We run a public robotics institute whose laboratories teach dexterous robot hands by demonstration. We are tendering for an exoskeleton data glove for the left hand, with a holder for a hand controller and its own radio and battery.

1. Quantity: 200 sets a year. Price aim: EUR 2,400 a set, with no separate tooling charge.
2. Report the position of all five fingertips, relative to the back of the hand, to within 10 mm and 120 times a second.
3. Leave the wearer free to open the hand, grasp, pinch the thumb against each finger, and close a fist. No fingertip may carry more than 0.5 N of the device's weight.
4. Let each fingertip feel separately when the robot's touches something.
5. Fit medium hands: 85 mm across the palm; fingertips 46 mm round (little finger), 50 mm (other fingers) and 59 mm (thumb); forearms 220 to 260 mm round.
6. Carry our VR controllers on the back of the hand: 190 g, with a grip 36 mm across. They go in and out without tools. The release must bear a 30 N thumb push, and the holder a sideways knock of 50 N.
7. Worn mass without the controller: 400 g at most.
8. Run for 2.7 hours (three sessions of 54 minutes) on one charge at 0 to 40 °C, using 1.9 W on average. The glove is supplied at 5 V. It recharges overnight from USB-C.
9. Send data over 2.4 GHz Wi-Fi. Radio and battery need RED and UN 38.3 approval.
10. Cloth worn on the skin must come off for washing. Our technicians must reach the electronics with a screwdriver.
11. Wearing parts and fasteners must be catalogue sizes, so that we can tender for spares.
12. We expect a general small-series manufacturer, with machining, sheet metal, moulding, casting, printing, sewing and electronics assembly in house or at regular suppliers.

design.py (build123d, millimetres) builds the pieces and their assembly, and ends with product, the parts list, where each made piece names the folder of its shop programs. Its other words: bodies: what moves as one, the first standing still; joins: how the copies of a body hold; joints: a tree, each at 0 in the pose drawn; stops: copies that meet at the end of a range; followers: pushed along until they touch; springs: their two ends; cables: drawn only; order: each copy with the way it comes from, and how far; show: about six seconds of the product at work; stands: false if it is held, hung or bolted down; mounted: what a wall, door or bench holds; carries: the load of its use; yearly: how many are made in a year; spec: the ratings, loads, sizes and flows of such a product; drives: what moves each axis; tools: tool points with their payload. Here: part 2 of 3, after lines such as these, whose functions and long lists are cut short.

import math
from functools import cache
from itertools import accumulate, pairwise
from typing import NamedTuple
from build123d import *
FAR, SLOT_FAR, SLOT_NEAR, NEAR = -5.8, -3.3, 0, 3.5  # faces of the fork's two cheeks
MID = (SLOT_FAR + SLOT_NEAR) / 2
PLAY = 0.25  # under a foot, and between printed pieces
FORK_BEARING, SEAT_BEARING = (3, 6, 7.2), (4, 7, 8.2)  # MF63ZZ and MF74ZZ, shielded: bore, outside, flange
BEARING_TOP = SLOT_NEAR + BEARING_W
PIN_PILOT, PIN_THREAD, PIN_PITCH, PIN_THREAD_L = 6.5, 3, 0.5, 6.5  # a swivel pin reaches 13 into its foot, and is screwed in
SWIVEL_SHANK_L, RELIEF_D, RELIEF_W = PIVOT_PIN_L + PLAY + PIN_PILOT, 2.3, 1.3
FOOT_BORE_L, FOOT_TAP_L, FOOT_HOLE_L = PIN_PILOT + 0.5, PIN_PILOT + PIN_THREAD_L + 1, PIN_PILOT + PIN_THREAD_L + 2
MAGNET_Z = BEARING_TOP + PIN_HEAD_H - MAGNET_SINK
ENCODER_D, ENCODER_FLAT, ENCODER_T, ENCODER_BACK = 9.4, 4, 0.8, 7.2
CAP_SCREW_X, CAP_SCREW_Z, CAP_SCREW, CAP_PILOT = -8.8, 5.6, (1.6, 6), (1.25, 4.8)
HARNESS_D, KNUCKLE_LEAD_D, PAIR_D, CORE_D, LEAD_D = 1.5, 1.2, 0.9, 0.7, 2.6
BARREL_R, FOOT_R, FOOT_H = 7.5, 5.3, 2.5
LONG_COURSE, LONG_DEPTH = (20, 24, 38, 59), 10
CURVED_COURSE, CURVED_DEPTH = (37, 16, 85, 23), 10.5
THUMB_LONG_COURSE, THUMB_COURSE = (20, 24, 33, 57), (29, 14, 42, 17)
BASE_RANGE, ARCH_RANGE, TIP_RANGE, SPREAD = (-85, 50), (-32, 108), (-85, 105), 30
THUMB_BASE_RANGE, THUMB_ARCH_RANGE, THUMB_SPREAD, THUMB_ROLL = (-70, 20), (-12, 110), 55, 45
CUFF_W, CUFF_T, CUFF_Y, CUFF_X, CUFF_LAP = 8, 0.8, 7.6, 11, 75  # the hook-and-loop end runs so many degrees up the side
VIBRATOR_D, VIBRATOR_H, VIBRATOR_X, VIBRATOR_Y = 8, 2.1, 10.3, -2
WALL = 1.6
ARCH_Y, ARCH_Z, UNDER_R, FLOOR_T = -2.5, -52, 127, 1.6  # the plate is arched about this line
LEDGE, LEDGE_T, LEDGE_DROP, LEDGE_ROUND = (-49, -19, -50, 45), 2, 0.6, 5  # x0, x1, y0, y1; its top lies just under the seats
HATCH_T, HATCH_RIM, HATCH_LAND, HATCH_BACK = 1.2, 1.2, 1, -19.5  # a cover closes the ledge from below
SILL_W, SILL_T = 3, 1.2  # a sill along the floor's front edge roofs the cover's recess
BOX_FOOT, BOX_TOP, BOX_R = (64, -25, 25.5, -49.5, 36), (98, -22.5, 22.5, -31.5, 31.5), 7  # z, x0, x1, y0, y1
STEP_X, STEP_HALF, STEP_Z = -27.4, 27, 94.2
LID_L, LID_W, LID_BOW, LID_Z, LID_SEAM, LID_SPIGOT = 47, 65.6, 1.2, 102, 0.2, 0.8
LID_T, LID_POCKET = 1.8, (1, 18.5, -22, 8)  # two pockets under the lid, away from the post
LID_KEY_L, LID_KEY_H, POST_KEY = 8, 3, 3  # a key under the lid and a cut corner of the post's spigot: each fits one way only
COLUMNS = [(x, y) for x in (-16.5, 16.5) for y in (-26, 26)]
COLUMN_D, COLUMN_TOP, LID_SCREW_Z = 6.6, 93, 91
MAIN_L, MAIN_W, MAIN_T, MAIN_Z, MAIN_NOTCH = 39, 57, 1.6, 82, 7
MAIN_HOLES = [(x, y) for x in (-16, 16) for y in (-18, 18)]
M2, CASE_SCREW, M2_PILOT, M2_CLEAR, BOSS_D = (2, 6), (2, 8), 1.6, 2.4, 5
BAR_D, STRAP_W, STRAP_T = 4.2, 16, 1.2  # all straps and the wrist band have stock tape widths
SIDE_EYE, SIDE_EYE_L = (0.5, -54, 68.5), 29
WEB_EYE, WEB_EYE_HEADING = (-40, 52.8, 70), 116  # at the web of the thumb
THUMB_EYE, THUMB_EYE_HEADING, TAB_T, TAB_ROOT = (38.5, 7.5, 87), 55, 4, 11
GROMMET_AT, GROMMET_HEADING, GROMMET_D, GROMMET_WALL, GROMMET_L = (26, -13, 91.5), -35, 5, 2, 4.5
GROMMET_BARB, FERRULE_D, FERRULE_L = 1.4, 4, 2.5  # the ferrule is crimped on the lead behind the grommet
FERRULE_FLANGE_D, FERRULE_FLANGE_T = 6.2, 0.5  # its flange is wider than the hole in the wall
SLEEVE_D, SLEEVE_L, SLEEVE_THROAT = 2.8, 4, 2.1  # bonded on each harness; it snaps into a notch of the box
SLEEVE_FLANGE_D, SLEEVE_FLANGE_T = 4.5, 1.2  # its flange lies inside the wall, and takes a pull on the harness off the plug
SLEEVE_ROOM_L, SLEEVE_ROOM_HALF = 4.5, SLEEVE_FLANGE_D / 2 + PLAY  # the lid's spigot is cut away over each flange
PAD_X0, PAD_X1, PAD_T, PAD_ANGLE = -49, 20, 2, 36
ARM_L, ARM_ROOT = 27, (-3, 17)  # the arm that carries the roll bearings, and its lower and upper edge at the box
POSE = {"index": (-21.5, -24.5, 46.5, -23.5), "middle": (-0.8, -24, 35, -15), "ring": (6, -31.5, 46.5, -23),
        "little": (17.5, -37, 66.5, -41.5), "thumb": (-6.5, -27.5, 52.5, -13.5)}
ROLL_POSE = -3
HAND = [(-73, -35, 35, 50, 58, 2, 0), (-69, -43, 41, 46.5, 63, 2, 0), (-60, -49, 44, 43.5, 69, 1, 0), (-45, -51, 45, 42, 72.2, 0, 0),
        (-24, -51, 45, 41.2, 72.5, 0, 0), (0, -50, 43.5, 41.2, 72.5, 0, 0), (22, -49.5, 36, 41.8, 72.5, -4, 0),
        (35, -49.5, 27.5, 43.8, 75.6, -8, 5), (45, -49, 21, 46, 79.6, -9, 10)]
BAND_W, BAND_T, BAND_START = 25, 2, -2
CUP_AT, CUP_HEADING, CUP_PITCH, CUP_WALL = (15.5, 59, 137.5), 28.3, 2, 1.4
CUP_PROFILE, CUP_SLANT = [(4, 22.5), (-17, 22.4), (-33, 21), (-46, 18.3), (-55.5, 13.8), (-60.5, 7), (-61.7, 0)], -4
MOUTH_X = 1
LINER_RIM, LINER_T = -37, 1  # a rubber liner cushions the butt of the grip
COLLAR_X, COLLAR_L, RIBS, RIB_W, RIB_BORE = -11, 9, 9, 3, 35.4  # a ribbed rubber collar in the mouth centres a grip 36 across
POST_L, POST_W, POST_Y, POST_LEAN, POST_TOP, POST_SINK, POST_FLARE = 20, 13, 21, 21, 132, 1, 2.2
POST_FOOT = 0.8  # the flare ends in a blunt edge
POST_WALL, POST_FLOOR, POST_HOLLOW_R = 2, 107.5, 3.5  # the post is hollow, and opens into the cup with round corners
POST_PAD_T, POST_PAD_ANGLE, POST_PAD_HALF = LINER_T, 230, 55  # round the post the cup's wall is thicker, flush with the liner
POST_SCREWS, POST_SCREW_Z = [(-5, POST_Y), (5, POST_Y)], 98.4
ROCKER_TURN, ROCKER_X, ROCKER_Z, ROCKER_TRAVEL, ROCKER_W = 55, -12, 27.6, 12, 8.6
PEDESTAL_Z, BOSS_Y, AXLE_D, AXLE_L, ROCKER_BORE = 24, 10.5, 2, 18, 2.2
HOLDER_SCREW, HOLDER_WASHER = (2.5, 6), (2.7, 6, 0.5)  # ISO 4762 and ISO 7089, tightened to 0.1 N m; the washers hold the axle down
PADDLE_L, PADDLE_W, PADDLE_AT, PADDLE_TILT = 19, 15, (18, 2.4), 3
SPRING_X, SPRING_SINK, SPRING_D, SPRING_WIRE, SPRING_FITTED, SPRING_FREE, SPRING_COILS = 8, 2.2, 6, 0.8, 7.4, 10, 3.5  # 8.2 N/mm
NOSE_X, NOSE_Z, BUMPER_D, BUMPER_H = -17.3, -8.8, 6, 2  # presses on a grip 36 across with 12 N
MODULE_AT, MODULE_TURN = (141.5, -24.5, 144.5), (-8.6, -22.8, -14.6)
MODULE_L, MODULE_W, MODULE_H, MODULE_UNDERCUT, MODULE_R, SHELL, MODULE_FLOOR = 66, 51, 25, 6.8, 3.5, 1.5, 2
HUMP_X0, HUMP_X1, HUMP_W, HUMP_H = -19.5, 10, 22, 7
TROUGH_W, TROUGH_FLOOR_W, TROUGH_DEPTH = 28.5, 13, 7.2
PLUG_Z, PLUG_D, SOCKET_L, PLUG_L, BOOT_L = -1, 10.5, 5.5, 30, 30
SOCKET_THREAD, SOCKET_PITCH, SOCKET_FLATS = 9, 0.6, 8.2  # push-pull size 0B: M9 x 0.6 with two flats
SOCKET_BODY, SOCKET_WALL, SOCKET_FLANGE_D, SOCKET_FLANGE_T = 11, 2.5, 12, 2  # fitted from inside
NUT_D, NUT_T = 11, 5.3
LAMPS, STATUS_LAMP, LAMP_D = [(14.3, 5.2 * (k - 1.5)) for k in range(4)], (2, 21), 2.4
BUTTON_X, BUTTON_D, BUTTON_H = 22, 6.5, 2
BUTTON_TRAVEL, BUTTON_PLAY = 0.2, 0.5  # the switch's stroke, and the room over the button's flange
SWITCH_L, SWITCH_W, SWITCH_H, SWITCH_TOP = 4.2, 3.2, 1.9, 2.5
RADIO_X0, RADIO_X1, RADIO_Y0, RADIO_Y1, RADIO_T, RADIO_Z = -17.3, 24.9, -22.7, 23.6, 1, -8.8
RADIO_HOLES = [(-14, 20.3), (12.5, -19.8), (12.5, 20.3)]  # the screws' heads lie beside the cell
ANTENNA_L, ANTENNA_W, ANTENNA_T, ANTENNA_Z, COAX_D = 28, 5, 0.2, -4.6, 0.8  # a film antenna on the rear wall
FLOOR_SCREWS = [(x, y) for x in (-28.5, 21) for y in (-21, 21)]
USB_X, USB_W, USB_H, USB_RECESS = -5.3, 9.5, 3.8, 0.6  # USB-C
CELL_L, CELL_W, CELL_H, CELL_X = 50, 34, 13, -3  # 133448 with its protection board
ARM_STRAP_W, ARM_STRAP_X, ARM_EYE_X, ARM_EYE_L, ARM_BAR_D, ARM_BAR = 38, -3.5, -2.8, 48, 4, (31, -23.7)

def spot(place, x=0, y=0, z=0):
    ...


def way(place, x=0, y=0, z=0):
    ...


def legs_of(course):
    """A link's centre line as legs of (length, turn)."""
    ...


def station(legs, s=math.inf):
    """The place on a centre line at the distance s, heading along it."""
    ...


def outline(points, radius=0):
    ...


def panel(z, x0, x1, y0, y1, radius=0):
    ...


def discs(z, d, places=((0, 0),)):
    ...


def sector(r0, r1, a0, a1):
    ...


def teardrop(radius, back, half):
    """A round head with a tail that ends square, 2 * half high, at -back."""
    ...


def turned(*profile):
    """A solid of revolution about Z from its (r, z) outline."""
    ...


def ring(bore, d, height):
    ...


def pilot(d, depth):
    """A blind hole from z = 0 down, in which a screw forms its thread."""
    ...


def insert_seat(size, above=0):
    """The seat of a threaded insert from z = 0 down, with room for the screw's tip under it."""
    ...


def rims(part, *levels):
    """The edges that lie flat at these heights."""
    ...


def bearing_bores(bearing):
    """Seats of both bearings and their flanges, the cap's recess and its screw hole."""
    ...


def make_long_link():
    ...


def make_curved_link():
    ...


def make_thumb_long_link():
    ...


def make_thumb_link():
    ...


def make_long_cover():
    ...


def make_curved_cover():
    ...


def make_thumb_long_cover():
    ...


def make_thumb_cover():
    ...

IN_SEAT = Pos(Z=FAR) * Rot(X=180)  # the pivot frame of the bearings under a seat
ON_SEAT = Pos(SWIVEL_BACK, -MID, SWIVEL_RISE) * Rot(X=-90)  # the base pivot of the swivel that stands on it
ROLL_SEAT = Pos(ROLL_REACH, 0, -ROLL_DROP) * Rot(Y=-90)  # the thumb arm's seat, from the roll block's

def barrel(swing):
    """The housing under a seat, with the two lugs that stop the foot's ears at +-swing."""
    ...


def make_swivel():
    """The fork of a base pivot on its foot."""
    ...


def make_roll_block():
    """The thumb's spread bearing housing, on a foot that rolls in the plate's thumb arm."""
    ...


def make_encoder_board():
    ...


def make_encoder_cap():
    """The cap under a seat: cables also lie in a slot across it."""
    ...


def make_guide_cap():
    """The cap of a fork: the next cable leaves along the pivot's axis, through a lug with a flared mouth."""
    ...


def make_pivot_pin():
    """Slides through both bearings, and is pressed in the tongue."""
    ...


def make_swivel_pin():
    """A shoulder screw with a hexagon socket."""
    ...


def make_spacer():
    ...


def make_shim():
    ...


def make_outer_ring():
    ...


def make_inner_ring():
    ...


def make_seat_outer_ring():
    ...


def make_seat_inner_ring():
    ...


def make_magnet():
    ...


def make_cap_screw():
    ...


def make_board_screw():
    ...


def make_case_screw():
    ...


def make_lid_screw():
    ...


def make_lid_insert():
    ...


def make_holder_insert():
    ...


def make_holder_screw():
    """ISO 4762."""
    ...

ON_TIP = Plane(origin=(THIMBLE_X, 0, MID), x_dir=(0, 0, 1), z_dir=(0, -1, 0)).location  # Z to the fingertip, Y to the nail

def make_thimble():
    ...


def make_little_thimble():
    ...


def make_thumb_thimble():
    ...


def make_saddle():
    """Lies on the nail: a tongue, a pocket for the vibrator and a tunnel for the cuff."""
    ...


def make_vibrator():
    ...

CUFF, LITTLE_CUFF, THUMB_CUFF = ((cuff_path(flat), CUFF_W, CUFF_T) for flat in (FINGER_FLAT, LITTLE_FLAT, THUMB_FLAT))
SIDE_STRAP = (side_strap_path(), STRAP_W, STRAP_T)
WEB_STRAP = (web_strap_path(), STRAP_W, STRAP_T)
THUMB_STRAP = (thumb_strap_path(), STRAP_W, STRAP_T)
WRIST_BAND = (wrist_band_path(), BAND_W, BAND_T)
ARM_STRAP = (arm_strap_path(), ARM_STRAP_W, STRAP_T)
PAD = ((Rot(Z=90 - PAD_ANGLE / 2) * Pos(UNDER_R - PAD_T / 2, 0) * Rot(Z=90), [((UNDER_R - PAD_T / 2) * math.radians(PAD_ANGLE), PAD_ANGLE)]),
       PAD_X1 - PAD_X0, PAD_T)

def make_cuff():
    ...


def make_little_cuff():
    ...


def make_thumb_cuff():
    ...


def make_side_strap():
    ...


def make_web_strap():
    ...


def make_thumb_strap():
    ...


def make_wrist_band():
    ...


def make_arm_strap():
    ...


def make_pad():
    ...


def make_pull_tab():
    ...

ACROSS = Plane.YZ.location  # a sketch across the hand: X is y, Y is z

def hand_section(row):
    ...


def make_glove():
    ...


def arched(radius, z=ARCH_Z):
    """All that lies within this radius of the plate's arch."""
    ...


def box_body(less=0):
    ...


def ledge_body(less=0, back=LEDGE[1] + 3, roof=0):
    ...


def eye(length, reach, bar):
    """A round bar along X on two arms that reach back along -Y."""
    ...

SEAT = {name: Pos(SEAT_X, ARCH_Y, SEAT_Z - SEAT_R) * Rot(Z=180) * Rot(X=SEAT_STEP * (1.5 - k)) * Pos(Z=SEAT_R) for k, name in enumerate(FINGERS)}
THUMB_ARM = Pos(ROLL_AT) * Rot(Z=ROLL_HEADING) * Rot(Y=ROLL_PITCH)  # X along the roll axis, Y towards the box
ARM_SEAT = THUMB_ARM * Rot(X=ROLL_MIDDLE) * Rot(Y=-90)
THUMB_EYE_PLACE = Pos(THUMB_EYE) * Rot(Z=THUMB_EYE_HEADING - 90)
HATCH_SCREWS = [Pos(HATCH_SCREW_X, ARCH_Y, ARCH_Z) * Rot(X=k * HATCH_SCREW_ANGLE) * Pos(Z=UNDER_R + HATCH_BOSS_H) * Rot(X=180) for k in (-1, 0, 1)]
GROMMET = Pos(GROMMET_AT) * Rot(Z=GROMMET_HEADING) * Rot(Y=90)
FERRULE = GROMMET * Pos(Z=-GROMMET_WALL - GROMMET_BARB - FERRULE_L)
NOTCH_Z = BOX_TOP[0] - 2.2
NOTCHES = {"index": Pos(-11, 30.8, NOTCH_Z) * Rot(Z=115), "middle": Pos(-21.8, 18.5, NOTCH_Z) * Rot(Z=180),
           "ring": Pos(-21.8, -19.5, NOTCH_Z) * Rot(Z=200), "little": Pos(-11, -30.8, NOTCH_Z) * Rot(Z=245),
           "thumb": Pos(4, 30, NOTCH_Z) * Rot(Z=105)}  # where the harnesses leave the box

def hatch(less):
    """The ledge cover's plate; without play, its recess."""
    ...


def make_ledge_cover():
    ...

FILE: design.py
def make_hand_plate():
    """An arched plate with the electronics box, a hollow ledge for the four finger seats, the thumb's arm and three strap eyes."""
    low, inset = BOX_FOOT[0], HATCH_RIM + HATCH_LAND
    tab_top, tab_y = THUMB_EYE[2] + TAB_T / 2, (-6, 19)
    with BuildPart() as sill:
        extrude(panel(low, LEDGE[0], HATCH_BACK - HATCH_LAND + SILL_W, *LEDGE[2:]), BOX_TOP[0])
        add(arched(UNDER_R + HATCH_T + SILL_T), mode=Mode.INTERSECT)
    with BuildPart() as room:
        add(box_body(WALL))
        extrude(panel(low, 20.5, 30, tab_y[0] - 3, tab_y[1] + 1), tab_top + 1 - low, mode=Mode.SUBTRACT)  # thick walls behind the tab and the arm
        extrude(panel(low, -7, 13, MAIN_W / 2 + 0.4, 40), BOX_TOP[0] - LID_SPIGOT - low, mode=Mode.SUBTRACT)
        add(arched(UNDER_R + FLOOR_T), mode=Mode.SUBTRACT)
        add(sill.part, mode=Mode.SUBTRACT)
        add(ledge_body(inset, HATCH_BACK - HATCH_LAND, LEDGE_T))
    with BuildPart() as tab:
        extrude(Pos(Z=tab_top) * outline([(22, tab_y[0]), (42.4, -4.8), (47.4, 2.7), (31, 16.5), (22, tab_y[1])], 1.5), -TAB_ROOT)
        wedge = outline([(22, tab_top), (22, tab_top - TAB_ROOT), (25, tab_top - TAB_ROOT), (39, tab_top - TAB_T), (48, tab_top - TAB_T), (48, tab_top)])
        extrude(Plane.XZ * wedge, 25, both=True, mode=Mode.INTERSECT)
        extrude(THUMB_EYE_PLACE * panel(0, -STRAP_W / 2 - 0.7, STRAP_W / 2 + 0.7, -5, 9, 1), TAB_ROOT, both=True, mode=Mode.SUBTRACT)
        extrude(THUMB_EYE_PLACE * (Plane.YZ * discs(0, BAR_D)), STRAP_W / 2 + 2, both=True)
    with BuildPart() as part:
        add(box_body())
        add(ledge_body())
        step = outline([(STEP_X, 86), (STEP_X, STEP_Z - 1.5), (STEP_X + 1.5, STEP_Z), (-21, STEP_Z), (-21, 86)])
        extrude(Plane.XZ * step, STEP_HALF, both=True)
        extrude(THUMB_ARM * (Plane.YZ * outline([(0, -BARREL_R), (ARM_L, ARM_ROOT[0]), (ARM_L, ARM_ROOT[1]), (0, BARREL_R)])), NEAR - FAR)
        add(ARM_SEAT * barrel(THUMB_ROLL))
        add(tab.part)
        add(Pos(SIDE_EYE) * Rot(Z=180) * eye(SIDE_EYE_L, 11, BAR_D))
        add(Pos(WEB_EYE) * Rot(Z=WEB_EYE_HEADING - 90) * eye(STRAP_W + 4.4, 16, BAR_D))
        extrude(GROMMET * discs(0, GROMMET_D + 4), -8)
        add(room.part, mode=Mode.SUBTRACT)
        add(hatch(0), mode=Mode.SUBTRACT)

        extrude(GROMMET * discs(0, GROMMET_D + 4), -GROMMET_WALL)
        extrude(GROMMET * discs(-GROMMET_WALL, GROMMET_D + 1.6), -6, mode=Mode.SUBTRACT)
        extrude(GROMMET * discs(0, GROMMET_D), -GROMMET_WALL, mode=Mode.SUBTRACT)
        for notch in NOTCHES.values():
            extrude(notch * ACROSS * discs(0, SLEEVE_D), 3, both=True, mode=Mode.SUBTRACT)
            extrude(notch * panel(0, -3, 3, -SLEEVE_THROAT / 2, SLEEVE_THROAT / 2), 5, mode=Mode.SUBTRACT)

        for seat in SEAT.values():
            add(seat * barrel(SPREAD))
        for seat in (*SEAT.values(), ARM_SEAT):
            add(seat * IN_SEAT * bearing_bores(SEAT_BEARING), mode=Mode.SUBTRACT)

        for place in HATCH_SCREWS:
            extrude(place * discs(0, BOSS_D), -13)
        extrude(discs(low, COLUMN_D, COLUMNS), COLUMN_TOP - low)
        extrude(discs(low, BOSS_D - 0.4, COLUMNS), LID_SCREW_Z - low, mode=Mode.SUBTRACT)
        extrude(discs(low, M2_CLEAR, COLUMNS), COLUMN_TOP - low, mode=Mode.SUBTRACT)
        extrude(discs(low, BOSS_D, MAIN_HOLES), MAIN_Z - low)
        for place in PLATE_PILOTS:
            add(place * pilot(M2_PILOT, M2[1] - 0.2), mode=Mode.SUBTRACT)
        add(arched(UNDER_R), mode=Mode.SUBTRACT)
    return part.part


PLATE_PILOTS = [Pos(x, y, MAIN_Z) for x, y in MAIN_HOLES] + HATCH_SCREWS
LID_INSERTS = [Pos(x, y, COLUMN_TOP) * Rot(X=180) for x, y in COLUMNS]


def main_outline():
    x, y, n = MAIN_L / 2, MAIN_W / 2, MAIN_NOTCH
    half = [(x - n, -y), (x - n, n - y), (x, n - y), (x, y - n), (x - n, y - n), (x - n, y)]
    return outline(half + [(-u, -v) for u, v in half], 1)


def make_main_board():
    with BuildPart() as part:
        extrude(main_outline(), MAIN_T)
        extrude(discs(0, 2.2, MAIN_HOLES), MAIN_T, mode=Mode.SUBTRACT)
    return part.part


def post_section(z, more=0, radius=None):
    y = POST_Y + POST_LEAN * max(z - LID_Z, 0) / (POST_TOP - LID_Z)
    return panel(z, -POST_L / 2 - more, POST_L / 2 + more, y - POST_W / 2 - more, y + POST_W / 2 + more, radius or 2.5 + more)


def post_spigot(more=0):
    x, y = POST_L / 2 + more, POST_W / 2 + more
    return Pos(0, POST_Y, LID_Z) * outline([(-x, -y), (x, -y), (x, y - POST_KEY), (x - POST_KEY, y), (-x, y)], 0.5)


def make_lid():
    """Solid where it carries the holder's post; a spigot centres it in the box. Its four sides are bowed."""
    rim, (_, x0, x1, y0, y1) = BOX_TOP[0] + LID_SEAM, BOX_TOP
    lip, x, y = WALL + PLAY, LID_L / 2 - LID_BOW, LID_W / 2 - LID_BOW
    with BuildPart() as part:
        with BuildSketch(Plane.XY.offset(rim)) as plan:
            with BuildLine():
                for side in (-1, 1):
                    ThreePointArc((side * x, -y), (side * LID_L / 2, 0), (side * x, y))
                    ThreePointArc((-x, side * y), (0, side * LID_W / 2), (x, side * y))
            make_face()
            fillet(plan.vertices(), BOX_R)
        extrude(amount=LID_Z - rim)
        fillet(rims(part, LID_Z), 2)
        extrude(panel(rim, x0 + lip, x1 - lip, y0 + lip, y1 - lip, BOX_R - lip), -LID_SPIGOT)
        extrude(panel(rim, -LID_KEY_L / 2, LID_KEY_L / 2, y0 + lip, y0 + lip + 2), -LID_SPIGOT - LID_KEY_H)
        for side in (-1, 1):
            extrude(panel(rim - LID_SPIGOT, side * LID_POCKET[0], side * LID_POCKET[1], *LID_POCKET[2:], 2), LID_Z - LID_T - rim + LID_SPIGOT,
                    dir=(0, 0, 1), mode=Mode.SUBTRACT)
        for notch in NOTCHES.values():
            extrude(notch * panel(rim - NOTCH_Z, -SLEEVE_ROOM_L, SLEEVE_L / 2, -SLEEVE_ROOM_HALF, SLEEVE_ROOM_HALF), -LID_SPIGOT, mode=Mode.SUBTRACT)
        extrude(discs(COLUMN_TOP, BOSS_D, COLUMNS), rim - COLUMN_TOP)
        extrude(discs(POST_SCREW_Z, 4.6, POST_SCREWS), -2, mode=Mode.SUBTRACT)
        extrude(post_spigot(PLAY), -POST_SINK, mode=Mode.SUBTRACT)
        extrude(discs(POST_SCREW_Z, M2_CLEAR, POST_SCREWS), LID_Z, mode=Mode.SUBTRACT)
        for place in LID_INSERTS:
            add(place * insert_seat(M2[0]), mode=Mode.SUBTRACT)
    return part.part


CUP = Pos(CUP_AT) * Rot(Z=CUP_HEADING) * Rot(Y=CUP_PITCH)
LATCH = CUP * Rot(X=ROCKER_TURN) * Pos(ROCKER_X, 0, ROCKER_Z)  # on the rocker's axle, which lies along Y
POST_INSERTS = [Pos(x, y, LID_Z - POST_SINK) * Rot(X=180) for x, y in POST_SCREWS]
BOSS_INSERTS = [LATCH * Pos(0, y, -AXLE_D / 2) for y in (-BOSS_Y, BOSS_Y)]
PEDESTAL = PEDESTAL_Z - ROCKER_Z


def cup_body(less=0):
    points = [(x * (1 + less / CUP_PROFILE[-1][0]), r * (1 - less / CUP_PROFILE[0][1])) for x, r in CUP_PROFILE]
    with BuildPart() as part:
        with BuildSketch():
            with BuildLine():
                Spline(*points, tangents=[(-1, 0), (0, -1)])
                Polyline(points[-1], (points[0][0], 0), points[0])
            make_face()
        revolve(axis=Axis.X)
    return part.part


def make_holder():
    """The controller's cup on its post, with the bosses, window and spring seat of the rocker."""
    top, cheek, foot = AXLE_D / 2, ROCKER_W / 2 + 0.4, LID_Z + POST_FOOT
    with BuildPart() as mount:
        for side in (-1, 1):
            with BuildSketch(Plane.XY.offset(top)):
                add(Pos(0, side * BOSS_Y) * Rot(Z=side * 90) * teardrop(3.8, BOSS_Y - cheek, 2.8))
            extrude(amount=-12)
        fillet(rims(mount, top), 0.6)
        extrude(panel(PEDESTAL, -7, 12.4, -cheek - 0.5, cheek + 0.5, 1), -5)
    with BuildPart() as pad:
        fan = sector(RIB_BORE / 4, CUP_PROFILE[0][1], POST_PAD_ANGLE - POST_PAD_HALF, POST_PAD_ANGLE + POST_PAD_HALF)
        extrude(Pos(X=LINER_RIM + PLAY) * ACROSS * fan, COLLAR_X - LINER_RIM - 2 * PLAY, dir=(1, 0, 0))
        add(cup_body(CUP_WALL + POST_PAD_T), mode=Mode.SUBTRACT)
    with BuildPart() as room:
        add(cup_body(CUP_WALL))
        add(pad.part, mode=Mode.SUBTRACT)
    with BuildPart() as part:
        add(CUP * cup_body())
        split(bisect_by=Plane(CUP * Pos(X=MOUTH_X) * Rot(Z=-CUP_SLANT) * ACROSS), keep=Keep.BOTTOM)
        loft([post_section(foot + POST_FLARE), post_section(POST_TOP)])
        loft([post_section(foot + POST_FLARE * up, POST_FLARE * out) for up, out in ((0, 1), (0.3, 0.4), (1, 0))])
        loft([post_section(z, POST_FLARE) for z in (LID_Z, foot)])
        extrude(post_spigot(), -POST_SINK)
        add(LATCH * mount.part)
        add(CUP * room.part, mode=Mode.SUBTRACT)
        loft([post_section(z, -POST_WALL, POST_HOLLOW_R) for z in (POST_FLOOR, POST_TOP)], mode=Mode.SUBTRACT)
        extrude(LATCH * panel(0, -23, -7.5, -cheek - 0.5, cheek + 0.5, 1.5), -14, mode=Mode.SUBTRACT)
        extrude(LATCH * panel(-top, -top - 0.05, top + 0.05, -AXLE_L / 2 - 0.3, AXLE_L / 2 + 0.3), AXLE_D, mode=Mode.SUBTRACT)
        extrude(LATCH * discs(PEDESTAL, SPRING_D + 0.5, [(SPRING_X, 0)]), -SPRING_SINK, mode=Mode.SUBTRACT)
        for place in POST_INSERTS:
            add(place * insert_seat(M2[0]), mode=Mode.SUBTRACT)
        for place in BOSS_INSERTS:
            add(place * insert_seat(HOLDER_SCREW[0], AXLE_D), mode=Mode.SUBTRACT)
    return part.part


def make_cup_liner():
    with BuildPart() as part:
        add(cup_body(CUP_WALL))
        add(cup_body(CUP_WALL + LINER_T), mode=Mode.SUBTRACT)
        split(bisect_by=Plane.YZ.offset(LINER_RIM), keep=Keep.BOTTOM)
    return part.part


def make_mouth_collar():
    """Its ribs rise gently from the mouth, and are squeezed by the grip."""
    inside = CUP_PROFILE[0][1] - CUP_WALL - LINER_T
    rib = outline([(COLLAR_X, RIB_BORE / 2), (COLLAR_X + COLLAR_L / 2, RIB_BORE / 2), (COLLAR_X + COLLAR_L, inside), (COLLAR_X + COLLAR_L, inside + 0.5),
                   (COLLAR_X, inside + 0.5)])
    with BuildPart() as part:
        add(cup_body(CUP_WALL))
        extrude(ACROSS * discs(COLLAR_X, 2 * CUP_PROFILE[0][1]), COLLAR_L, mode=Mode.INTERSECT)
        extrude(ACROSS * discs(COLLAR_X, 2 * inside), COLLAR_L, mode=Mode.SUBTRACT)
        for k in range(RIBS):
            extrude(Rot(X=360 * k / RIBS) * rib, RIB_W / 2, both=True)
    return part.part


def make_rocker():
    """Its nose holds the controller's grip; the heel rests on the pedestal, and the toe meets it when the paddle is pressed."""
    toe = [tuple(spot(Rot(Z=ROCKER_TRAVEL), x, PEDESTAL))[:2] for x in (11.6, 12.4)]
    side = [(NOSE_X - 3.1, NOSE_Z), (NOSE_X + 3.1, NOSE_Z), (-11.5, -4), (-7.5, PEDESTAL + 0.4), (-7, PEDESTAL), (-5, PEDESTAL), (-3.5, -2.8), (2, -2.6),
            *toe, (16, 1.4), (14, 3.7), (4, 3.8), (-2, 3), (-14, -0.4), (NOSE_X - 3.1, -5)]
    with BuildPart() as paddle:
        with BuildSketch():
            Ellipse(PADDLE_L / 2, PADDLE_W / 2)
        extrude(amount=1.5, both=True)
        fillet(rims(paddle, -1.5, 1.5), 1.2)
    with BuildPart() as part:
        extrude(Plane.XZ * outline(side), ROCKER_W / 2, both=True)
        fillet([e for e in part.edges().filter_by(Axis.Y) if e.center().X < -11], 0.6)
        add(Pos(PADDLE_AT[0], 0, PADDLE_AT[1]) * Rot(Y=-PADDLE_TILT) * paddle.part)
        extrude(discs(PEDESTAL - SPRING_SINK, SPRING_D + 0.7, [(SPRING_X, 0)]), SPRING_FITTED, mode=Mode.SUBTRACT)
        extrude(Plane.XZ * discs(0, ROCKER_BORE), ROCKER_W, both=True, mode=Mode.SUBTRACT)
    return part.part


def make_bumper():
    return turned((0, 0), (BUMPER_D / 2, 0), (BUMPER_D / 2 - 0.4, -BUMPER_H), (0, -BUMPER_H))


def make_holder_washer():
    return ring(*HOLDER_WASHER)


def make_rocker_axle():
    r = AXLE_D / 2
    return turned((0, 0), (r - 0.2, 0), (r, 0.2), (r, AXLE_L - 0.2), (r - 0.2, AXLE_L), (0, AXLE_L))


def make_rocker_spring():
    return ring(SPRING_D - 2 * SPRING_WIRE, SPRING_D, SPRING_FITTED)


def make_sleeve():
    bore, r, flange = HARNESS_D / 2, SLEEVE_D / 2, SLEEVE_FLANGE_D / 2
    return turned((bore, -SLEEVE_FLANGE_T), (flange, -SLEEVE_FLANGE_T), (flange, 0), (r, 0), (r, SLEEVE_L), (bore, SLEEVE_L))


def make_ferrule():
    bore, r, flange, step = LEAD_D / 2, FERRULE_D / 2, FERRULE_FLANGE_D / 2, FERRULE_L - FERRULE_FLANGE_T
    return turned((bore, 0), (r, 0), (r, step), (flange, step), (flange, FERRULE_L), (bore, FERRULE_L))


def make_grommet():
    r, bore = GROMMET_D / 2, LEAD_D / 2
    ribs = [p for k in range(3) for p in ((3.8 - 0.4 * k, 1.5 * k), (3.8 - 0.4 * k, 1.5 * k + 1), (2.3, 1.5 * k + 1), (2.3, 1.5 * k + 1.5))]
    return turned((bore, -GROMMET_WALL - GROMMET_BARB), (r - 0.2, -GROMMET_WALL - GROMMET_BARB), (r + 0.5, -GROMMET_WALL - 0.3), (r + 0.5, -GROMMET_WALL),
                  (r, -GROMMET_WALL), (r, 0), *ribs, (bore, GROMMET_L))


# ---------------------------------------------------------------- forearm module
MODULE = Pos(MODULE_AT) * Rot(Z=MODULE_TURN[0]) * Rot(Y=MODULE_TURN[1]) * Rot(X=MODULE_TURN[2])
SOCKET = Pos(HUMP_X0, 0, PLUG_Z) * Rot(Y=-90)  # Z points out of the socket
ANTENNA = (Pos(MODULE_L / 2 - SHELL + MODULE_UNDERCUT * ANTENNA_Z / MODULE_H, 0, ANTENNA_Z)
           * Rot(Y=math.degrees(math.atan2(MODULE_UNDERCUT, MODULE_H)) - 90))  # Z points off the rear wall
SEAM_Z, RADIO_TOP = MODULE_FLOOR - MODULE_H, RADIO_Z + RADIO_T
RADIO_PILOTS = [Pos(x, y, RADIO_TOP) * Rot(X=180) for x, y in RADIO_HOLES]
FLOOR_PILOTS = [Pos(x, y, SEAM_Z + 1.5) * Rot(X=180) for x, y in FLOOR_SCREWS]
FLOOR_SCREW_Z = SEAM_Z - 0.2


def module_section(z, less=0):
    rear = MODULE_L / 2 + MODULE_UNDERCUT * z / MODULE_H
    return panel(z, less - MODULE_L / 2, rear - less, less - MODULE_W / 2, MODULE_W / 2 - less, MODULE_R - less)


def module_body(less=0):
    """The case with its hump and the trough for the plug; with less, the room inside."""
    top, floor = TROUGH_W / 2 + 2 * less, TROUGH_FLOOR_W / 2 + less / 2
    with BuildPart() as hump:
        section = outline([(less - HUMP_W / 2, -2), (HUMP_W / 2 - less, -2), (HUMP_W / 2 - less, HUMP_H - less), (less - HUMP_W / 2, HUMP_H - less)])
        extrude(Pos(X=HUMP_X0 + less) * (Plane.YZ * section), HUMP_X1 - HUMP_X0 - 2 * less)
        fillet(hump.edges().filter_by(Axis.X).group_by(Axis.Z)[-1], HUMP_H - less - 0.2)
        fillet([e for e in hump.faces().sort_by(Axis.X)[-1].edges() if e.center().Z > -1.9], 4 - less)
    with BuildPart() as part:
        loft([module_section(SEAM_Z, less), module_section(-less, less)])
        if not less:
            fillet(rims(part, 0), 1.2)
        add(hump.part)
        trough = outline([(-top, 0), (-floor, -TROUGH_DEPTH - less), (floor, -TROUGH_DEPTH - less), (top, 0)])
        extrude(Pos(X=HUMP_X0 + less) * (Plane.YZ * trough), -MODULE_L / 2, mode=Mode.SUBTRACT)
    return part.part


def socket_section(more=0):
    with BuildSketch() as face:
        Circle((SOCKET_THREAD + more) / 2)
        Rectangle(2 * SOCKET_THREAD, SOCKET_FLATS + more, mode=Mode.INTERSECT)
    return face.sketch


def make_module_shell():
    usb = Pos(USB_X, MODULE_W / 2, RADIO_TOP + 1.65) * Rot(X=90)
    with BuildPart() as part:
        add(module_body())
        add(module_body(SHELL), mode=Mode.SUBTRACT)
        for places, z in ((RADIO_HOLES, RADIO_TOP), (FLOOR_SCREWS, SEAM_Z + 1.5)):
            extrude(discs(z, BOSS_D, places), -z - 1)
        for places, (_, length) in ((RADIO_PILOTS, M2), (FLOOR_PILOTS, CASE_SCREW)):
            for place in places:
                add(place * pilot(M2_PILOT, length - 0.2), mode=Mode.SUBTRACT)
        extrude(SOCKET * discs(-SHELL, 13.4, [(0.6, 0)]), SHELL - SOCKET_WALL)
        extrude(SOCKET * socket_section(0.4), -SOCKET_WALL, mode=Mode.SUBTRACT)
        extrude(discs(0, LAMP_D + 0.6, [*LAMPS, STATUS_LAMP]), -SHELL, mode=Mode.SUBTRACT)
        extrude(discs(0, BUTTON_D + 0.5, [(BUTTON_X, 0)]), -SHELL, mode=Mode.SUBTRACT)
        extrude(usb * panel(0, -USB_W / 2, USB_W / 2, -USB_H / 2, USB_H / 2, 1.5), SHELL, mode=Mode.SUBTRACT)
        extrude(usb * panel(0, -6.4, 6.4, -3.4, 3.4, 2.5), USB_RECESS, mode=Mode.SUBTRACT)  # for the plug's overmould
    return part.part


def make_module_floor():
    with BuildPart() as part:
        loft([module_section(-MODULE_H), module_section(SEAM_Z - LID_SEAM)])
        extrude(Pos(Z=-LID_SEAM) * module_section(SEAM_Z, SHELL + PLAY), LID_SEAM + 1.2)
        extrude(panel(SEAM_Z, CELL_X - CELL_L / 2 - 0.6, CELL_X + CELL_L / 2 + 0.6, -CELL_W / 2 - 0.6, CELL_W / 2 + 0.6, 1), 2, mode=Mode.SUBTRACT)
        for side in (-1, 1):
            extrude(panel(SEAM_Z, -25, 17.5, side * (CELL_W / 2 + 1.8), side * (MODULE_W / 2 - 3), 1), 2, mode=Mode.SUBTRACT)
            add(Pos(ARM_EYE_X, side * ARM_BAR[0], ARM_BAR[1]) * Rot(Z=90 - 90 * side) * eye(ARM_EYE_L, 4.7, ARM_BAR_D))
            for x in (ARM_EYE_X - ARM_EYE_L / 2, ARM_EYE_X + ARM_EYE_L / 2):
                extrude(panel(SEAM_Z - LID_SEAM, x - 2, x + 2, side * (MODULE_W / 2 - 2.2), side * ARM_BAR[0]), -2.6)
        extrude(discs(SEAM_Z, BOSS_D, FLOOR_SCREWS), 1.5)
        extrude(panel(SEAM_Z, CELL_X + CELL_L / 2 + 0.6, RADIO_X1 - 0.3, -5, 5), RADIO_Z - PLAY - SEAM_Z)  # backs the board under the button
        extrude(discs(-MODULE_H, M2_CLEAR, FLOOR_SCREWS), 5, mode=Mode.SUBTRACT)
        extrude(discs(FLOOR_SCREW_Z, 4.4, FLOOR_SCREWS), -MODULE_FLOOR, mode=Mode.SUBTRACT)
    return part.part


def radio_outline():
    x, y = FLOOR_SCREWS[-1][0] - 3.5, FLOOR_SCREWS[-1][1] - 4.2
    return outline([(RADIO_X0, RADIO_Y0), (x, RADIO_Y0), (x, -y), (RADIO_X1, -y), (RADIO_X1, y), (x, y), (x, RADIO_Y1), (RADIO_X0, RADIO_Y1)], 1)


def make_radio_board():
    with BuildPart() as part:
        extrude(radio_outline(), RADIO_T)
        extrude(discs(0, 2.2, RADIO_HOLES), RADIO_T, mode=Mode.SUBTRACT)
    return part.part


def make_lamp_guide():
    """Five light pipes on one runner, which lies under the module's top."""
    (x, y0), (_, y1), (sx, sy) = LAMPS[0], LAMPS[-1], STATUS_LAMP
    runner = [(x - 2.2, y0 - 2.2), (x + 2.2, y0 - 2.2), (x + 2.2, y1 + 4), (sx + 2.2, sy + 2.2), (sx - 2.2, sy + 2.2), (sx - 2.2, sy - 2.2),
              (x - 2.2, y1 + 2)]
    with BuildPart() as part:
        extrude(discs(RADIO_TOP + 1.6, LAMP_D, [*LAMPS, STATUS_LAMP]), -RADIO_TOP - 1.2)
        fillet(rims(part, 0.4), 0.5)
        extrude(Pos(Z=-SHELL) * outline(runner, 1), -1.2)
    return part.part


def make_button():
    r, foot_z, flange = BUTTON_D / 2, RADIO_TOP + SWITCH_TOP, -SHELL - BUTTON_PLAY
    with BuildPart() as part:
        add(turned((0, foot_z), (2, foot_z), (2, flange - 1), (r + 1.2, flange - 1), (r + 1.2, flange), (r, flange), (r, BUTTON_H), (0, BUTTON_H)))
        fillet(rims(part, BUTTON_H), 1.2)
    return part.part


def make_switch_body():
    with BuildPart() as part:
        extrude(panel(0, -SWITCH_L / 2, SWITCH_L / 2, -SWITCH_W / 2, SWITCH_W / 2), SWITCH_H)
        extrude(discs(SWITCH_H - 0.6 - BUTTON_TRAVEL, 2.3), 1, mode=Mode.SUBTRACT)
    return part.part


def make_switch_plunger():
    with BuildPart() as part:
        extrude(discs(SWITCH_H - 0.6, 2.2), SWITCH_TOP - SWITCH_H + 0.6)
    return part.part


def make_cell():
    with BuildPart() as part:
        extrude(panel(0, -CELL_L / 2, CELL_L / 2, -CELL_W / 2, CELL_W / 2), CELL_H)
        fillet(part.edges().filter_by(Axis.X), 2)
    return part.part


NOSE_D, NOSE_L = 7, 10  # of the plug, size 0B


def make_socket():
    """Its flange lies inside the wall, and its threaded body stands out."""
    with BuildPart() as part:
        extrude(Pos(Z=-SOCKET_WALL) * socket_section(), SOCKET_WALL + SOCKET_L)
        extrude(discs(-SOCKET_WALL, SOCKET_FLANGE_D), -SOCKET_FLANGE_T)
        extrude(discs(-SOCKET_WALL, SOCKET_FLATS), SOCKET_WALL - SOCKET_BODY)
        extrude(discs(SOCKET_L, NOSE_D), -NOSE_L - 0.3, mode=Mode.SUBTRACT)
    return part.part


def make_socket_nut():
    """A round nut with two notches, tightened from outside along the trough."""
    r = NUT_D / 2
    with BuildPart() as part:
        add(turned((SOCKET_THREAD / 2, 0), (r, 0), (r, NUT_T - 0.3), (r - 0.3, NUT_T), (SOCKET_THREAD / 2, NUT_T)))
        extrude(panel(NUT_T, -0.6, 0.6, -r, r), -1, mode=Mode.SUBTRACT)
    return part.part


def make_antenna():
    with BuildPart() as part:
        extrude(panel(0, -ANTENNA_W / 2, ANTENNA_W / 2, -ANTENNA_L / 2, ANTENNA_L / 2, 0.5), ANTENNA_T)
    return part.part


def make_plug():
    """Nose, latch sleeve with its chequered grip, and the collet nut with two flats."""
    r, grip = PLUG_D / 2, [4.5 + 4 * k for k in range(3)]
    bands = [p for z in grip for p in ((r - 0.2, z), (r + 0.3, z + 0.5), (r + 0.3, z + 3.2), (r - 0.2, z + 3.7))]
    with BuildPart() as part:
        add(turned((0, -NOSE_L), (NOSE_D / 2 - 0.4, -NOSE_L), (NOSE_D / 2, 0.4 - NOSE_L), (NOSE_D / 2, 0), (r - 0.5, 0), (r - 0.2, 0.4), *bands,
                   (4.2, 16.4), (4.2, 17.5), (4.8, 17.5), (4.8, 19), (4.2, 19), (4.2, 19.6), (4.7, 19.6), (4.7, PLUG_L),
                   (LEAD_D / 2, PLUG_L), (LEAD_D / 2, 12), (0, 12)))
        with BuildSketch(Plane.XY.offset(grip[0])):
            with PolarLocations(r + 0.3, 10):
                Rectangle(1, 0.7)
        extrude(amount=12, mode=Mode.SUBTRACT)
        for side in (-1, 1):
            extrude(panel(PLUG_L, side * 4, side * 6, -4, 4), -3, mode=Mode.SUBTRACT)
    return part.part


def make_boot():
    """A fluted bend relief that ends in two beads."""
    bore = LEAD_D / 2
    with BuildPart() as part:
        add(turned((bore, 0), (5, 0), (5, 5), (4, 7.5), (2.5, BOOT_L - 5), (3.7, BOOT_L - 4.4), (3.7, BOOT_L - 3.2), (2.7, BOOT_L - 2.6),
                   (3.5, BOOT_L - 2), (3.5, BOOT_L - 0.8), (2.4, BOOT_L), (bore, BOOT_L)))
        for turn in range(0, 360, 60):
            extrude(Rot(Z=turn) * (Plane.XZ * outline([(3.3, 9), (5, 9), (5, 21), (2.4, 21)])), 0.35, both=True, mode=Mode.SUBTRACT)
    return part.part


class Pivot(NamedTuple):
    name: str
    frame: Location  # of the fork or barrel
    fixed: str  # the copy that holds the bearings
    moving: str  # the copy that holds the pin
    limits: tuple
    angle: float
    swivels: bool = False  # a foot on a seat, not a tongue in a fork

    @property
    def turned(self):
        return self.frame * Rot(Z=self.angle)


DIGITS = list(POSE)
THUMB_SEAT = ARM_SEAT * Rot(Z=-ROLL_POSE) * ROLL_SEAT.inverse()


def links_of(digit):
    return [legs_of(course) for course in ((THUMB_LONG_COURSE, THUMB_COURSE) if digit == "thumb" else (LONG_COURSE, CURVED_COURSE))]

def chain(digit):
    """The pivots of one digit, from the plate to the fingertip."""
    n, thumb = DIGITS.index(digit) + 1, digit == "thumb"
    spread, base, arch, tip = POSE[digit]
    seat, swing = (THUMB_SEAT, THUMB_SPREAD) if thumb else (SEAT[digit], SPREAD)
    base_range, arch_range = (THUMB_BASE_RANGE, THUMB_ARCH_RANGE) if thumb else (BASE_RANGE, ARCH_RANGE)
    inner, outer = ("Thumb long link-1", "Thumb link-1") if thumb else (f"Long link-{n}", f"Curved link-{n}")
    first, second = (station(legs) for legs in links_of(digit))
    pivots = [Pivot("thumb roll", ARM_SEAT * IN_SEAT, "Hand plate-1", "Roll block-1", (-THUMB_ROLL, THUMB_ROLL), ROLL_POSE, True)] * thumb
    pivots.append(Pivot(f"{digit} spread", seat * IN_SEAT, "Roll block-1" if thumb else "Hand plate-1", f"Swivel-{n}", (-swing, swing), -spread, True))
    pivots.append(Pivot(f"{digit} base", seat * Rot(Z=spread) * ON_SEAT, f"Swivel-{n}", inner, base_range, base))
    pivots.append(Pivot(f"{digit} arch", pivots[-1].turned * first, inner, outer, arch_range, arch))
    pivots.append(Pivot(f"{digit} tip", pivots[-1].turned * second, outer, f"Saddle-{n}", TIP_RANGE, tip))
    return pivots


def bearing_places(pivots):
    return [p.frame * place for p in pivots for place in (Pos(Z=SLOT_FAR) * Rot(X=180), Pos(Z=SLOT_NEAR))]


CHAINS = {digit: chain(digit) for digit in DIGITS}
PIVOTS = [p for digit in DIGITS for p in CHAINS[digit]]
BASES, ARCHES, TIPS = ([CHAINS[digit][k] for digit in DIGITS] for k in (-3, -2, -1))
SWIVELS, FORKS = [p for p in PIVOTS if p.swivels], [p for p in PIVOTS if not p.swivels]
ON_TIPS = [p.turned * ON_TIP for p in TIPS]
WRIST = hand_section(HAND[-1]) * Pos(Z=BAND_START + BAND_W / 2)
ARM = MODULE * Pos(X=ARM_STRAP_X) * ACROSS * ARM_STRAP[0][0]
PULL = ARM * station(ARM_STRAP[0][1]) * Pos(-20, -STRAP_T / 2) * Rot(X=90) * Rot(Z=-90)

if __name__ == "__main__":
    swivel, long_link, curved_link = make_swivel(), make_long_link(), make_curved_link()
    long_cover, curved_cover = make_long_cover(), make_curved_cover()
    saddle, finger_thimble, cuff, vibrator = make_saddle(), make_thimble(), make_cuff(), make_vibrator()
    fork_outer, fork_inner, seat_outer, seat_inner = make_outer_ring(), make_inner_ring(), make_seat_outer_ring(), make_seat_inner_ring()
    pivot_pin, swivel_pin, spacer, shim, magnet = make_pivot_pin(), make_swivel_pin(), make_spacer(), make_shim(), make_magnet()
    encoder, encoder_cap, guide_cap = make_encoder_board(), make_encoder_cap(), make_guide_cap()
    cap_screw, case_screw, lid_screw, holder_screw = make_cap_screw(), make_case_screw(), make_lid_screw(), make_holder_screw()
    board_screw, lid_insert, holder_insert = make_board_screw(), make_lid_insert(), make_holder_insert()
    washer, sleeve, over = make_holder_washer(), make_sleeve(), Rot(X=180)
    assembly = Compound(children=[
        make_hand_plate(),  # Hand plate-1
        make_ledge_cover(),  # Ledge cover-1
        Pos(Z=MAIN_Z) * make_main_board(),  # Main board-1
        make_lid(),  # Lid-1
        make_holder(),  # Holder-1
        CUP * make_cup_liner(),  # Cup liner-1
        CUP * make_mouth_collar(),  # Mouth collar-1
        LATCH * make_rocker(),  # Rocker-1
        LATCH * Pos(NOSE_X, 0, NOSE_Z) * make_bumper(),  # Bumper-1
        LATCH * Pos(Y=AXLE_L / 2) * Rot(X=90) * make_rocker_axle(),  # Rocker axle-1
        LATCH * Pos(SPRING_X, 0, PEDESTAL - SPRING_SINK) * make_rocker_spring(),  # Rocker spring-1
        *[place * holder_insert for place in BOSS_INSERTS],  # Holder insert
        *[place * Pos(Z=AXLE_D) * washer for place in BOSS_INSERTS],  # Holder washer
        *[place * Pos(Z=AXLE_D + HOLDER_WASHER[2]) * holder_screw for place in BOSS_INSERTS],  # Holder screw
        *[place * lid_insert for place in LID_INSERTS + POST_INSERTS],  # Lid insert
        *[Pos(x, y, LID_SCREW_Z) * over * lid_screw for x, y in COLUMNS],  # Lid screw
        *[Pos(x, y, POST_SCREW_Z) * over * lid_screw for x, y in POST_SCREWS],  # Lid screw
        GROMMET * make_grommet(),  # Grommet-1
        FERRULE * make_ferrule(),  # Lead ferrule-1
        *[notch * ACROSS * Pos(Z=-SLEEVE_L / 2) * sleeve for notch in NOTCHES.values()],  # Cable sleeve
        THUMB_SEAT * make_roll_block(),  # Roll block-1
        *[p.frame * swivel for p in BASES],  # Swivel
        *[p.turned * long_link for p in BASES[:4]],  # Long link
        *[p.turned * long_cover for p in BASES[:4]],  # Long cover
        BASES[4].turned * make_thumb_long_link(),  # Thumb long link-1
        BASES[4].turned * make_thumb_long_cover(),  # Thumb long cover-1
        *[p.turned * curved_link for p in ARCHES[:4]],  # Curved link
        *[p.turned * curved_cover for p in ARCHES[:4]],  # Curved cover
        ARCHES[4].turned * make_thumb_link(),  # Thumb link-1
        ARCHES[4].turned * make_thumb_cover(),  # Thumb cover-1
        *[p.turned * saddle for p in TIPS],  # Saddle
        *[place * finger_thimble for place in ON_TIPS[:3]],  # Thimble
        ON_TIPS[3] * make_little_thimble(),  # Little thimble-1
        ON_TIPS[4] * make_thumb_thimble(),  # Thumb thimble-1
        *[place * Pos(Z=-CUFF_Y) * CUFF[0][0] * cuff for place in ON_TIPS[:3]],  # Cuff
        ON_TIPS[3] * Pos(Z=-CUFF_Y) * LITTLE_CUFF[0][0] * make_little_cuff(),  # Little cuff-1
        ON_TIPS[4] * Pos(Z=-CUFF_Y) * THUMB_CUFF[0][0] * make_thumb_cuff(),  # Thumb cuff-1
        *[p.turned * Pos(VIBRATOR_X, VIBRATOR_Y, MID) * Rot(Y=90) * vibrator for p in TIPS],  # Vibrator
        *[place * fork_outer for place in bearing_places(FORKS)],  # Bearing outer ring
        *[place * fork_inner for place in bearing_places(FORKS)],  # Bearing inner ring
        *[place * seat_outer for place in bearing_places(SWIVELS)],  # Seat bearing outer ring
        *[place * seat_inner for place in bearing_places(SWIVELS)],  # Seat bearing inner ring
        *[p.turned * Pos(Z=BEARING_TOP) * pivot_pin for p in FORKS],  # Pivot pin
        *[p.turned * Pos(Z=BEARING_TOP) * swivel_pin for p in SWIVELS],  # Swivel pin
        *[p.turned * Pos(Z=SLOT_FAR) * spacer for p in SWIVELS],  # Spacer
        *[p.turned * Pos(Z=FAR - PLAY) * shim for p in SWIVELS],  # Shim
        *[p.turned * Pos(Z=MAGNET_Z) * magnet for p in PIVOTS],  # Magnet
        *[p.frame * Pos(Z=ENCODER_BACK) * over * encoder for p in PIVOTS],  # Encoder board
        *[p.frame * encoder_cap for p in SWIVELS],  # Encoder cap
        *[p.frame * guide_cap for p in FORKS],  # Guide cap
        *[p.frame * Pos(CAP_SCREW_X, 0, CAP_SCREW_Z) * cap_screw for p in PIVOTS],  # Cap screw
        *[Pos(x, y, MAIN_Z + MAIN_T) * board_screw for x, y in MAIN_HOLES],  # Board screw
        *[MODULE * Pos(x, y, RADIO_Z) * over * board_screw for x, y in RADIO_HOLES],  # Board screw
        *[place * Pos(Z=HATCH_T) * board_screw for place in HATCH_SCREWS],  # Board screw
        *[MODULE * Pos(x, y, FLOOR_SCREW_Z) * over * case_screw for x, y in FLOOR_SCREWS],  # Case screw
        Pos((PAD_X0 + PAD_X1) / 2, ARCH_Y, ARCH_Z) * ACROSS * PAD[0][0] * make_pad(),  # Pad-1
        make_glove(),  # Glove-1
        WRIST * WRIST_BAND[0][0] * make_wrist_band(),  # Wrist band-1
        Pos(X=SIDE_EYE[0]) * ACROSS * SIDE_STRAP[0][0] * make_side_strap(),  # Side strap-1
        Pos(*WEB_EYE[:2]) * Rot(Z=WEB_EYE_HEADING - 90) * ACROSS * WEB_STRAP[0][0] * make_web_strap(),  # Web strap-1
        Pos(*THUMB_EYE[:2]) * Rot(Z=THUMB_EYE_HEADING - 90) * ACROSS * THUMB_STRAP[0][0] * make_thumb_strap(),  # Thumb strap-1
        MODULE * make_module_shell(),  # Module shell-1
        MODULE * make_module_floor(),  # Module floor-1
        MODULE * Pos(Z=RADIO_Z) * make_radio_board(),  # Radio board-1
        MODULE * ANTENNA * make_antenna(),  # Antenna-1
        MODULE * Pos(CELL_X, 0, SEAM_Z) * make_cell(),  # Battery-1
        MODULE * make_lamp_guide(),  # Lamp guide-1
        MODULE * Pos(X=BUTTON_X) * make_button(),  # Button-1
        MODULE * Pos(BUTTON_X, 0, RADIO_TOP) * Rot(Z=90) * make_switch_body(),  # Switch body-1
        MODULE * Pos(BUTTON_X, 0, RADIO_TOP) * make_switch_plunger(),  # Switch plunger-1
        MODULE * SOCKET * make_socket(),  # Socket-1
        MODULE * SOCKET * make_socket_nut(),  # Socket nut-1
        MODULE * SOCKET * Pos(Z=SOCKET_L) * make_plug(),  # Plug-1
        MODULE * SOCKET * Pos(Z=SOCKET_L + PLUG_L) * make_boot(),  # Boot-1
        ARM * make_arm_strap(),  # Arm strap-1
        PULL * make_pull_tab(),  # Pull tab-1
    ])


# ---------------------------------------------------------------- product
def made(name, material, finish, **more):
    return {name: {"folder": name.lower().replace(" ", "_"), "material": material, "finish": finish, **more}}


def xyz(vector):
    return [round(v, 4) for v in vector]


def thread(male, d, pitch, z0, z1, place=Location()):
    return [{"male": male, "d": d, "pitch": pitch, "from": xyz(spot(place, z=z0)), "to": xyz(spot(place, z=z1))}]


NYLON, GLOSS, CLOTH = "#26272b plastic", "#0a0a0c gloss paint", "#141416 fabric"
FORK_BEARING_NAME = "MF63ZZ shielded flanged stainless ball bearing 3 x 6 x 2.5"
SEAT_BEARING_NAME = "MF74ZZ shielded flanged stainless ball bearing 4 x 7 x 2.5"
SWITCH_NAME = "tactile switch 4.2 x 3.2 x 2.5, 4 N"
CONNECTOR_NAME = "push-pull connector pair size 0B, 4 way, 2 A, rear mounting, with bend relief"
pieces = {}
for piece in ("Hand plate", "Ledge cover", "Long link", "Long cover", "Curved link", "Curved cover", "Thumb link", "Thumb cover",
              "Thumb long link", "Thumb long cover", "Saddle", "Encoder cap", "Guide cap", "Module shell", "Module floor"):
    pieces |= made(piece, "PA12", NYLON)
for piece, seat in (("Swivel", ON_SEAT.inverse()), ("Roll block", ROLL_SEAT)):
    pieces |= made(piece, "PA12", NYLON, threads=thread(False, PIN_THREAD, PIN_PITCH, PLAY + FOOT_BORE_L, PLAY + FOOT_TAP_L, seat))
for piece in ("Lid", "Holder", "Rocker", "Button"):
    pieces |= made(piece, "resin", GLOSS)
for piece in ("Thimble", "Little thimble", "Thumb thimble", "Cuff", "Little cuff", "Thumb cuff", "Wrist band", "Side strap", "Web strap",
              "Thumb strap", "Arm strap"):
    pieces |= made(piece, "fabric", CLOTH)
for piece in ("Encoder board", "Main board", "Radio board"):
    pieces |= made(piece, "FR4", "black plastic" if piece == "Encoder board" else "green plastic")
for piece in ("Pivot pin", "Spacer"):
    pieces |= made(piece, "stainless steel 303", "stainless steel")
# Swivel pin, thread lock of a grade for plastics: the pin carries the magnet, and must not turn in its foot
pieces |= made("Swivel pin", "stainless steel 303", "stainless steel",
               threads=thread(True, PIN_THREAD, PIN_PITCH, -SWIVEL_SHANK_L - RELIEF_W, -SWIVEL_SHANK_L - PIN_THREAD_L))
for piece in ("Cup liner", "Mouth collar"):
    pieces |= made(piece, "rubber EPDM", "black rubber")
pieces |= made("Lamp guide", "resin", "clear") | made("Pad", "foam", "black foam") | made("Pull tab", "leather", "#2a2a2d leather")
pieces |= {
    "Rocker spring": {"bought": f"compression spring {SPRING_WIRE} x {SPRING_D} x {SPRING_FREE}, {SPRING_COILS} active coils, 8.2 N/mm",
                      "material": "spring steel", "finish": "steel", "grams": 0.4},
    "Bearing outer ring": {"bought": FORK_BEARING_NAME, "material": "stainless steel 420", "finish": "stainless steel", "grams": 0.23},
    "Bearing inner ring": {"bought": FORK_BEARING_NAME, "material": "stainless steel 420", "finish": "stainless steel", "grams": 0.11},
    "Seat bearing outer ring": {"bought": SEAT_BEARING_NAME, "material": "stainless steel 420", "finish": "stainless steel", "grams": 0.27},
    "Seat bearing inner ring": {"bought": SEAT_BEARING_NAME, "material": "stainless steel 420", "finish": "stainless steel", "grams": 0.13},
    "Magnet": {"bought": "diametrically magnetised neodymium disc 4 x 1, grade N52", "material": "neodymium", "finish": "nickel", "grams": 0.1},
    "Vibrator": {"bought": "coin vibrator 0820, 3 V 70 mA", "material": "steel", "finish": "nickel", "grams": 0.6},
    "Cap screw": {"bought": "TAPPING 1.6x6", "material": "stainless steel 304", "finish": "blackened steel"},
    "Board screw": {"bought": "TAPPING 2x6", "material": "stainless steel 304"},
    "Case screw": {"bought": "TAPPING 2x8", "material": "stainless steel 304", "finish": "blackened steel"},
    "Lid screw": {"bought": "ISO7045 M2x6", "material": "stainless steel 304", "finish": "blackened steel"},
    "Lid insert": {"bought": "INSERT M2x4"},
    "Holder insert": {"bought": "INSERT M2.5x4"},
    "Holder screw": {"bought": "ISO4762 M2.5x6", "material": "stainless steel 304", "finish": "stainless steel"},
    "Holder washer": {"bought": "ISO7089 M2.5", "material": "stainless steel 304", "finish": "stainless steel"},
    "Rocker axle": {"bought": "ISO2338 2x18"},
    "Bumper": {"bought": "FOOT 6x2"},
    "Shim": {"bought": "shim ring 4 x 6 x 0.25", "material": "stainless steel 304", "finish": "stainless steel", "grams": 0.03},
    "Lead ferrule": {"bought": "flanged crimp ring for a 2.6 mm lead", "material": "brass", "finish": "nickel", "grams": 0.2},
    "Glove": {"bought": "half-finger glove, stretch knit, left, size M", "material": "fabric", "finish": CLOTH, "grams": 22},
    "Grommet": {"bought": "strain relief grommet for a 2.6 mm lead", "material": "rubber", "finish": "black rubber", "grams": 0.3},
    "Cable sleeve": {"bought": "flanged rubber cable sleeve 1.5 x 2.8 x 4, flange 4.5", "material": "rubber", "finish": "black rubber", "grams": 0.04},
    "Battery": {"bought": "lithium polymer battery 133448, 3.7 V 2.2 Ah, with protection circuit and thermistor", "material": "lithium polymer",
                "finish": "aluminium", "grams": 41},
    "Antenna": {"bought": "self-adhesive film antenna 28 x 5, 2.4 GHz, with coaxial lead", "material": "PET", "finish": "black plastic", "grams": 0.3},
    "Switch body": {"bought": SWITCH_NAME, "material": "PA6", "finish": "black plastic", "grams": 0.06},
    "Switch plunger": {"bought": SWITCH_NAME, "material": "PA6", "finish": "black plastic", "grams": 0.01},
    "Socket": {"bought": CONNECTOR_NAME, "material": "brass", "finish": "chrome", "grams": 4.5,
               "threads": thread(True, SOCKET_THREAD, SOCKET_PITCH, -SOCKET_WALL, SOCKET_L)},
    "Socket nut": {"bought": "notched round nut M9 x 0.6", "material": "brass", "finish": "chrome", "grams": 1.3,
                   "threads": thread(False, SOCKET_THREAD, SOCKET_PITCH, 0, NUT_T)},
    "Plug": {"bought": CONNECTOR_NAME, "material": "brass", "finish": "chrome", "grams": 10},
    "Boot": {"bought": CONNECTOR_NAME, "material": "TPU", "finish": "black rubber", "grams": 1},
}


def put(copies, place=Location(), travel=15, **towards):
    """A step of the assembly; the copies come from that side of the place."""
    return {"put": copies if isinstance(copies, list) else [copies], "from": xyz(way(place, **towards)), "travel": travel}


def guided(copy, *moves):
    """A step inside the module, by straight moves from its place outward."""
    return {"put": [copy], "path": [xyz(spot(MODULE, *move) - MODULE.position) for move in moves]}


def first(copy):
    return {"put": [copy]}


def threaded(copy):
    return {"put": [copy], "in_place": "threaded"}


def copies(piece, start, end):
    return [f"{piece}-{k}" for k in range(start, end + 1)]


class Hardware(NamedTuple):
    outer: list
    inner: list
    pin: str
    spacers: list  # of a swivel: its spacer and its shim
    magnet: str
    board: str
    cap: str
    screw: str


def hardware(pivot):
    """The copies that make up one pivot."""
    n = [p.name for p in PIVOTS].index(pivot.name) + 1
    k = sum(p.swivels == pivot.swivels for p in PIVOTS[:n])
    bearing, pin, cap = ("Seat bearing", "Swivel pin", "Encoder cap") if pivot.swivels else ("Bearing", "Pivot pin", "Guide cap")
    return Hardware(copies(f"{bearing} outer ring", 2 * k - 1, 2 * k), copies(f"{bearing} inner ring", 2 * k - 1, 2 * k), f"{pin}-{k}",
                    [f"Spacer-{k}", f"Shim-{k}"] * pivot.swivels, f"Magnet-{n}", f"Encoder board-{n}", f"{cap}-{k}", f"Cap screw-{n}")


def body_of(copy):
    return next((p.name for p in PIVOTS if p.moving == copy), "hand")


def cover_of(copy):
    return copy.replace("link", "cover")


def clear_of_neighbours(pivot):
    """A digit is lifted or stretched to go through a pivot's whole range. The thumb's base goes down as it swings across the palm."""
    digit, kind = pivot.name.split()
    spread, base, arch, _ = CHAINS[digit][-4:]
    lifted, stretched = {base.name: round(base.limits[0] + 15 - base.angle, 1)}, {arch.name: round(arch.limits[0] + 10 - arch.angle, 1)}
    across = {spread.name: round(spread.limits[1] - 10 - spread.angle, 1)} if digit == "thumb" else {}
    return {"spread": lifted | stretched, "base": stretched | across}.get(kind, lifted)


THIMBLES = [*copies("Thimble", 1, 3), "Little thimble-1", "Thumb thimble-1"]
CUFFS = [*copies("Cuff", 1, 3), "Little cuff-1", "Thumb cuff-1"]
bodies = {"hand": ["Hand plate-1"], **{p.name: [p.moving] for p in PIVOTS}, "rocker": ["Rocker-1", "Bumper-1"], "button": ["Button-1"],
          "switch": ["Switch plunger-1"]}
joints, stops, joins = [], [], []
# All 21 pivots are free, and have hard stops. Off the hand the chains hang limp; worn, each is held at both ends, by the plate
# and by the finger, which is no piece
for p in PIVOTS:
    h, limits = hardware(p), [round(limit - p.angle, 2) for limit in p.limits]
    bodies[body_of(p.fixed)] += [*h.outer, h.board, h.cap, h.screw]
    bodies[p.name] += [*h.inner, *h.spacers, h.pin, h.magnet]
    joints.append({"name": p.name, "type": "hinge", "on": body_of(p.fixed), "moves": p.name, "at": xyz(p.frame.position),
                   "axis": xyz(way(p.frame, z=1)), "range": limits, "holds_by": "hand", "limp": p not in TIPS, "after": clear_of_neighbours(p)})
    stops += [{"joint": p.name, "at": limit, "between": [p.moving, p.fixed]} for limit in limits]
    # Each bearing's flange is bedded in epoxy, which holds it when warm nylon lets go of the ring. Each encoder is bonded in a
    # fixture that centres its chip on the cap's ribs.
    joins += [[copy, p.fixed, "press"] for copy in h.outer] + [[h.magnet, h.pin, "glue"], [h.board, h.cap, "glue"]]
joins += [[hardware(p).pin, p.moving, "press"] for p in FORKS]
for p in BASES + ARCHES:
    bodies[p.name].append(cover_of(p.moving))
    joins.append([cover_of(p.moving), p.moving, "glue"])  # on adhesive tape, which peels off to change a harness
for n, (p, sock, band) in enumerate(zip(TIPS, THIMBLES, CUFFS), 1):
    bodies[p.name] += [sock, band, f"Vibrator-{n}"]
    # Only the cuff holds the thimble to its saddle; it opens, so that both come off for washing
    joins += [[f"Vibrator-{n}", p.moving, "glue"], [band, p.moving, "sew"], [band, sock, "sew"]]
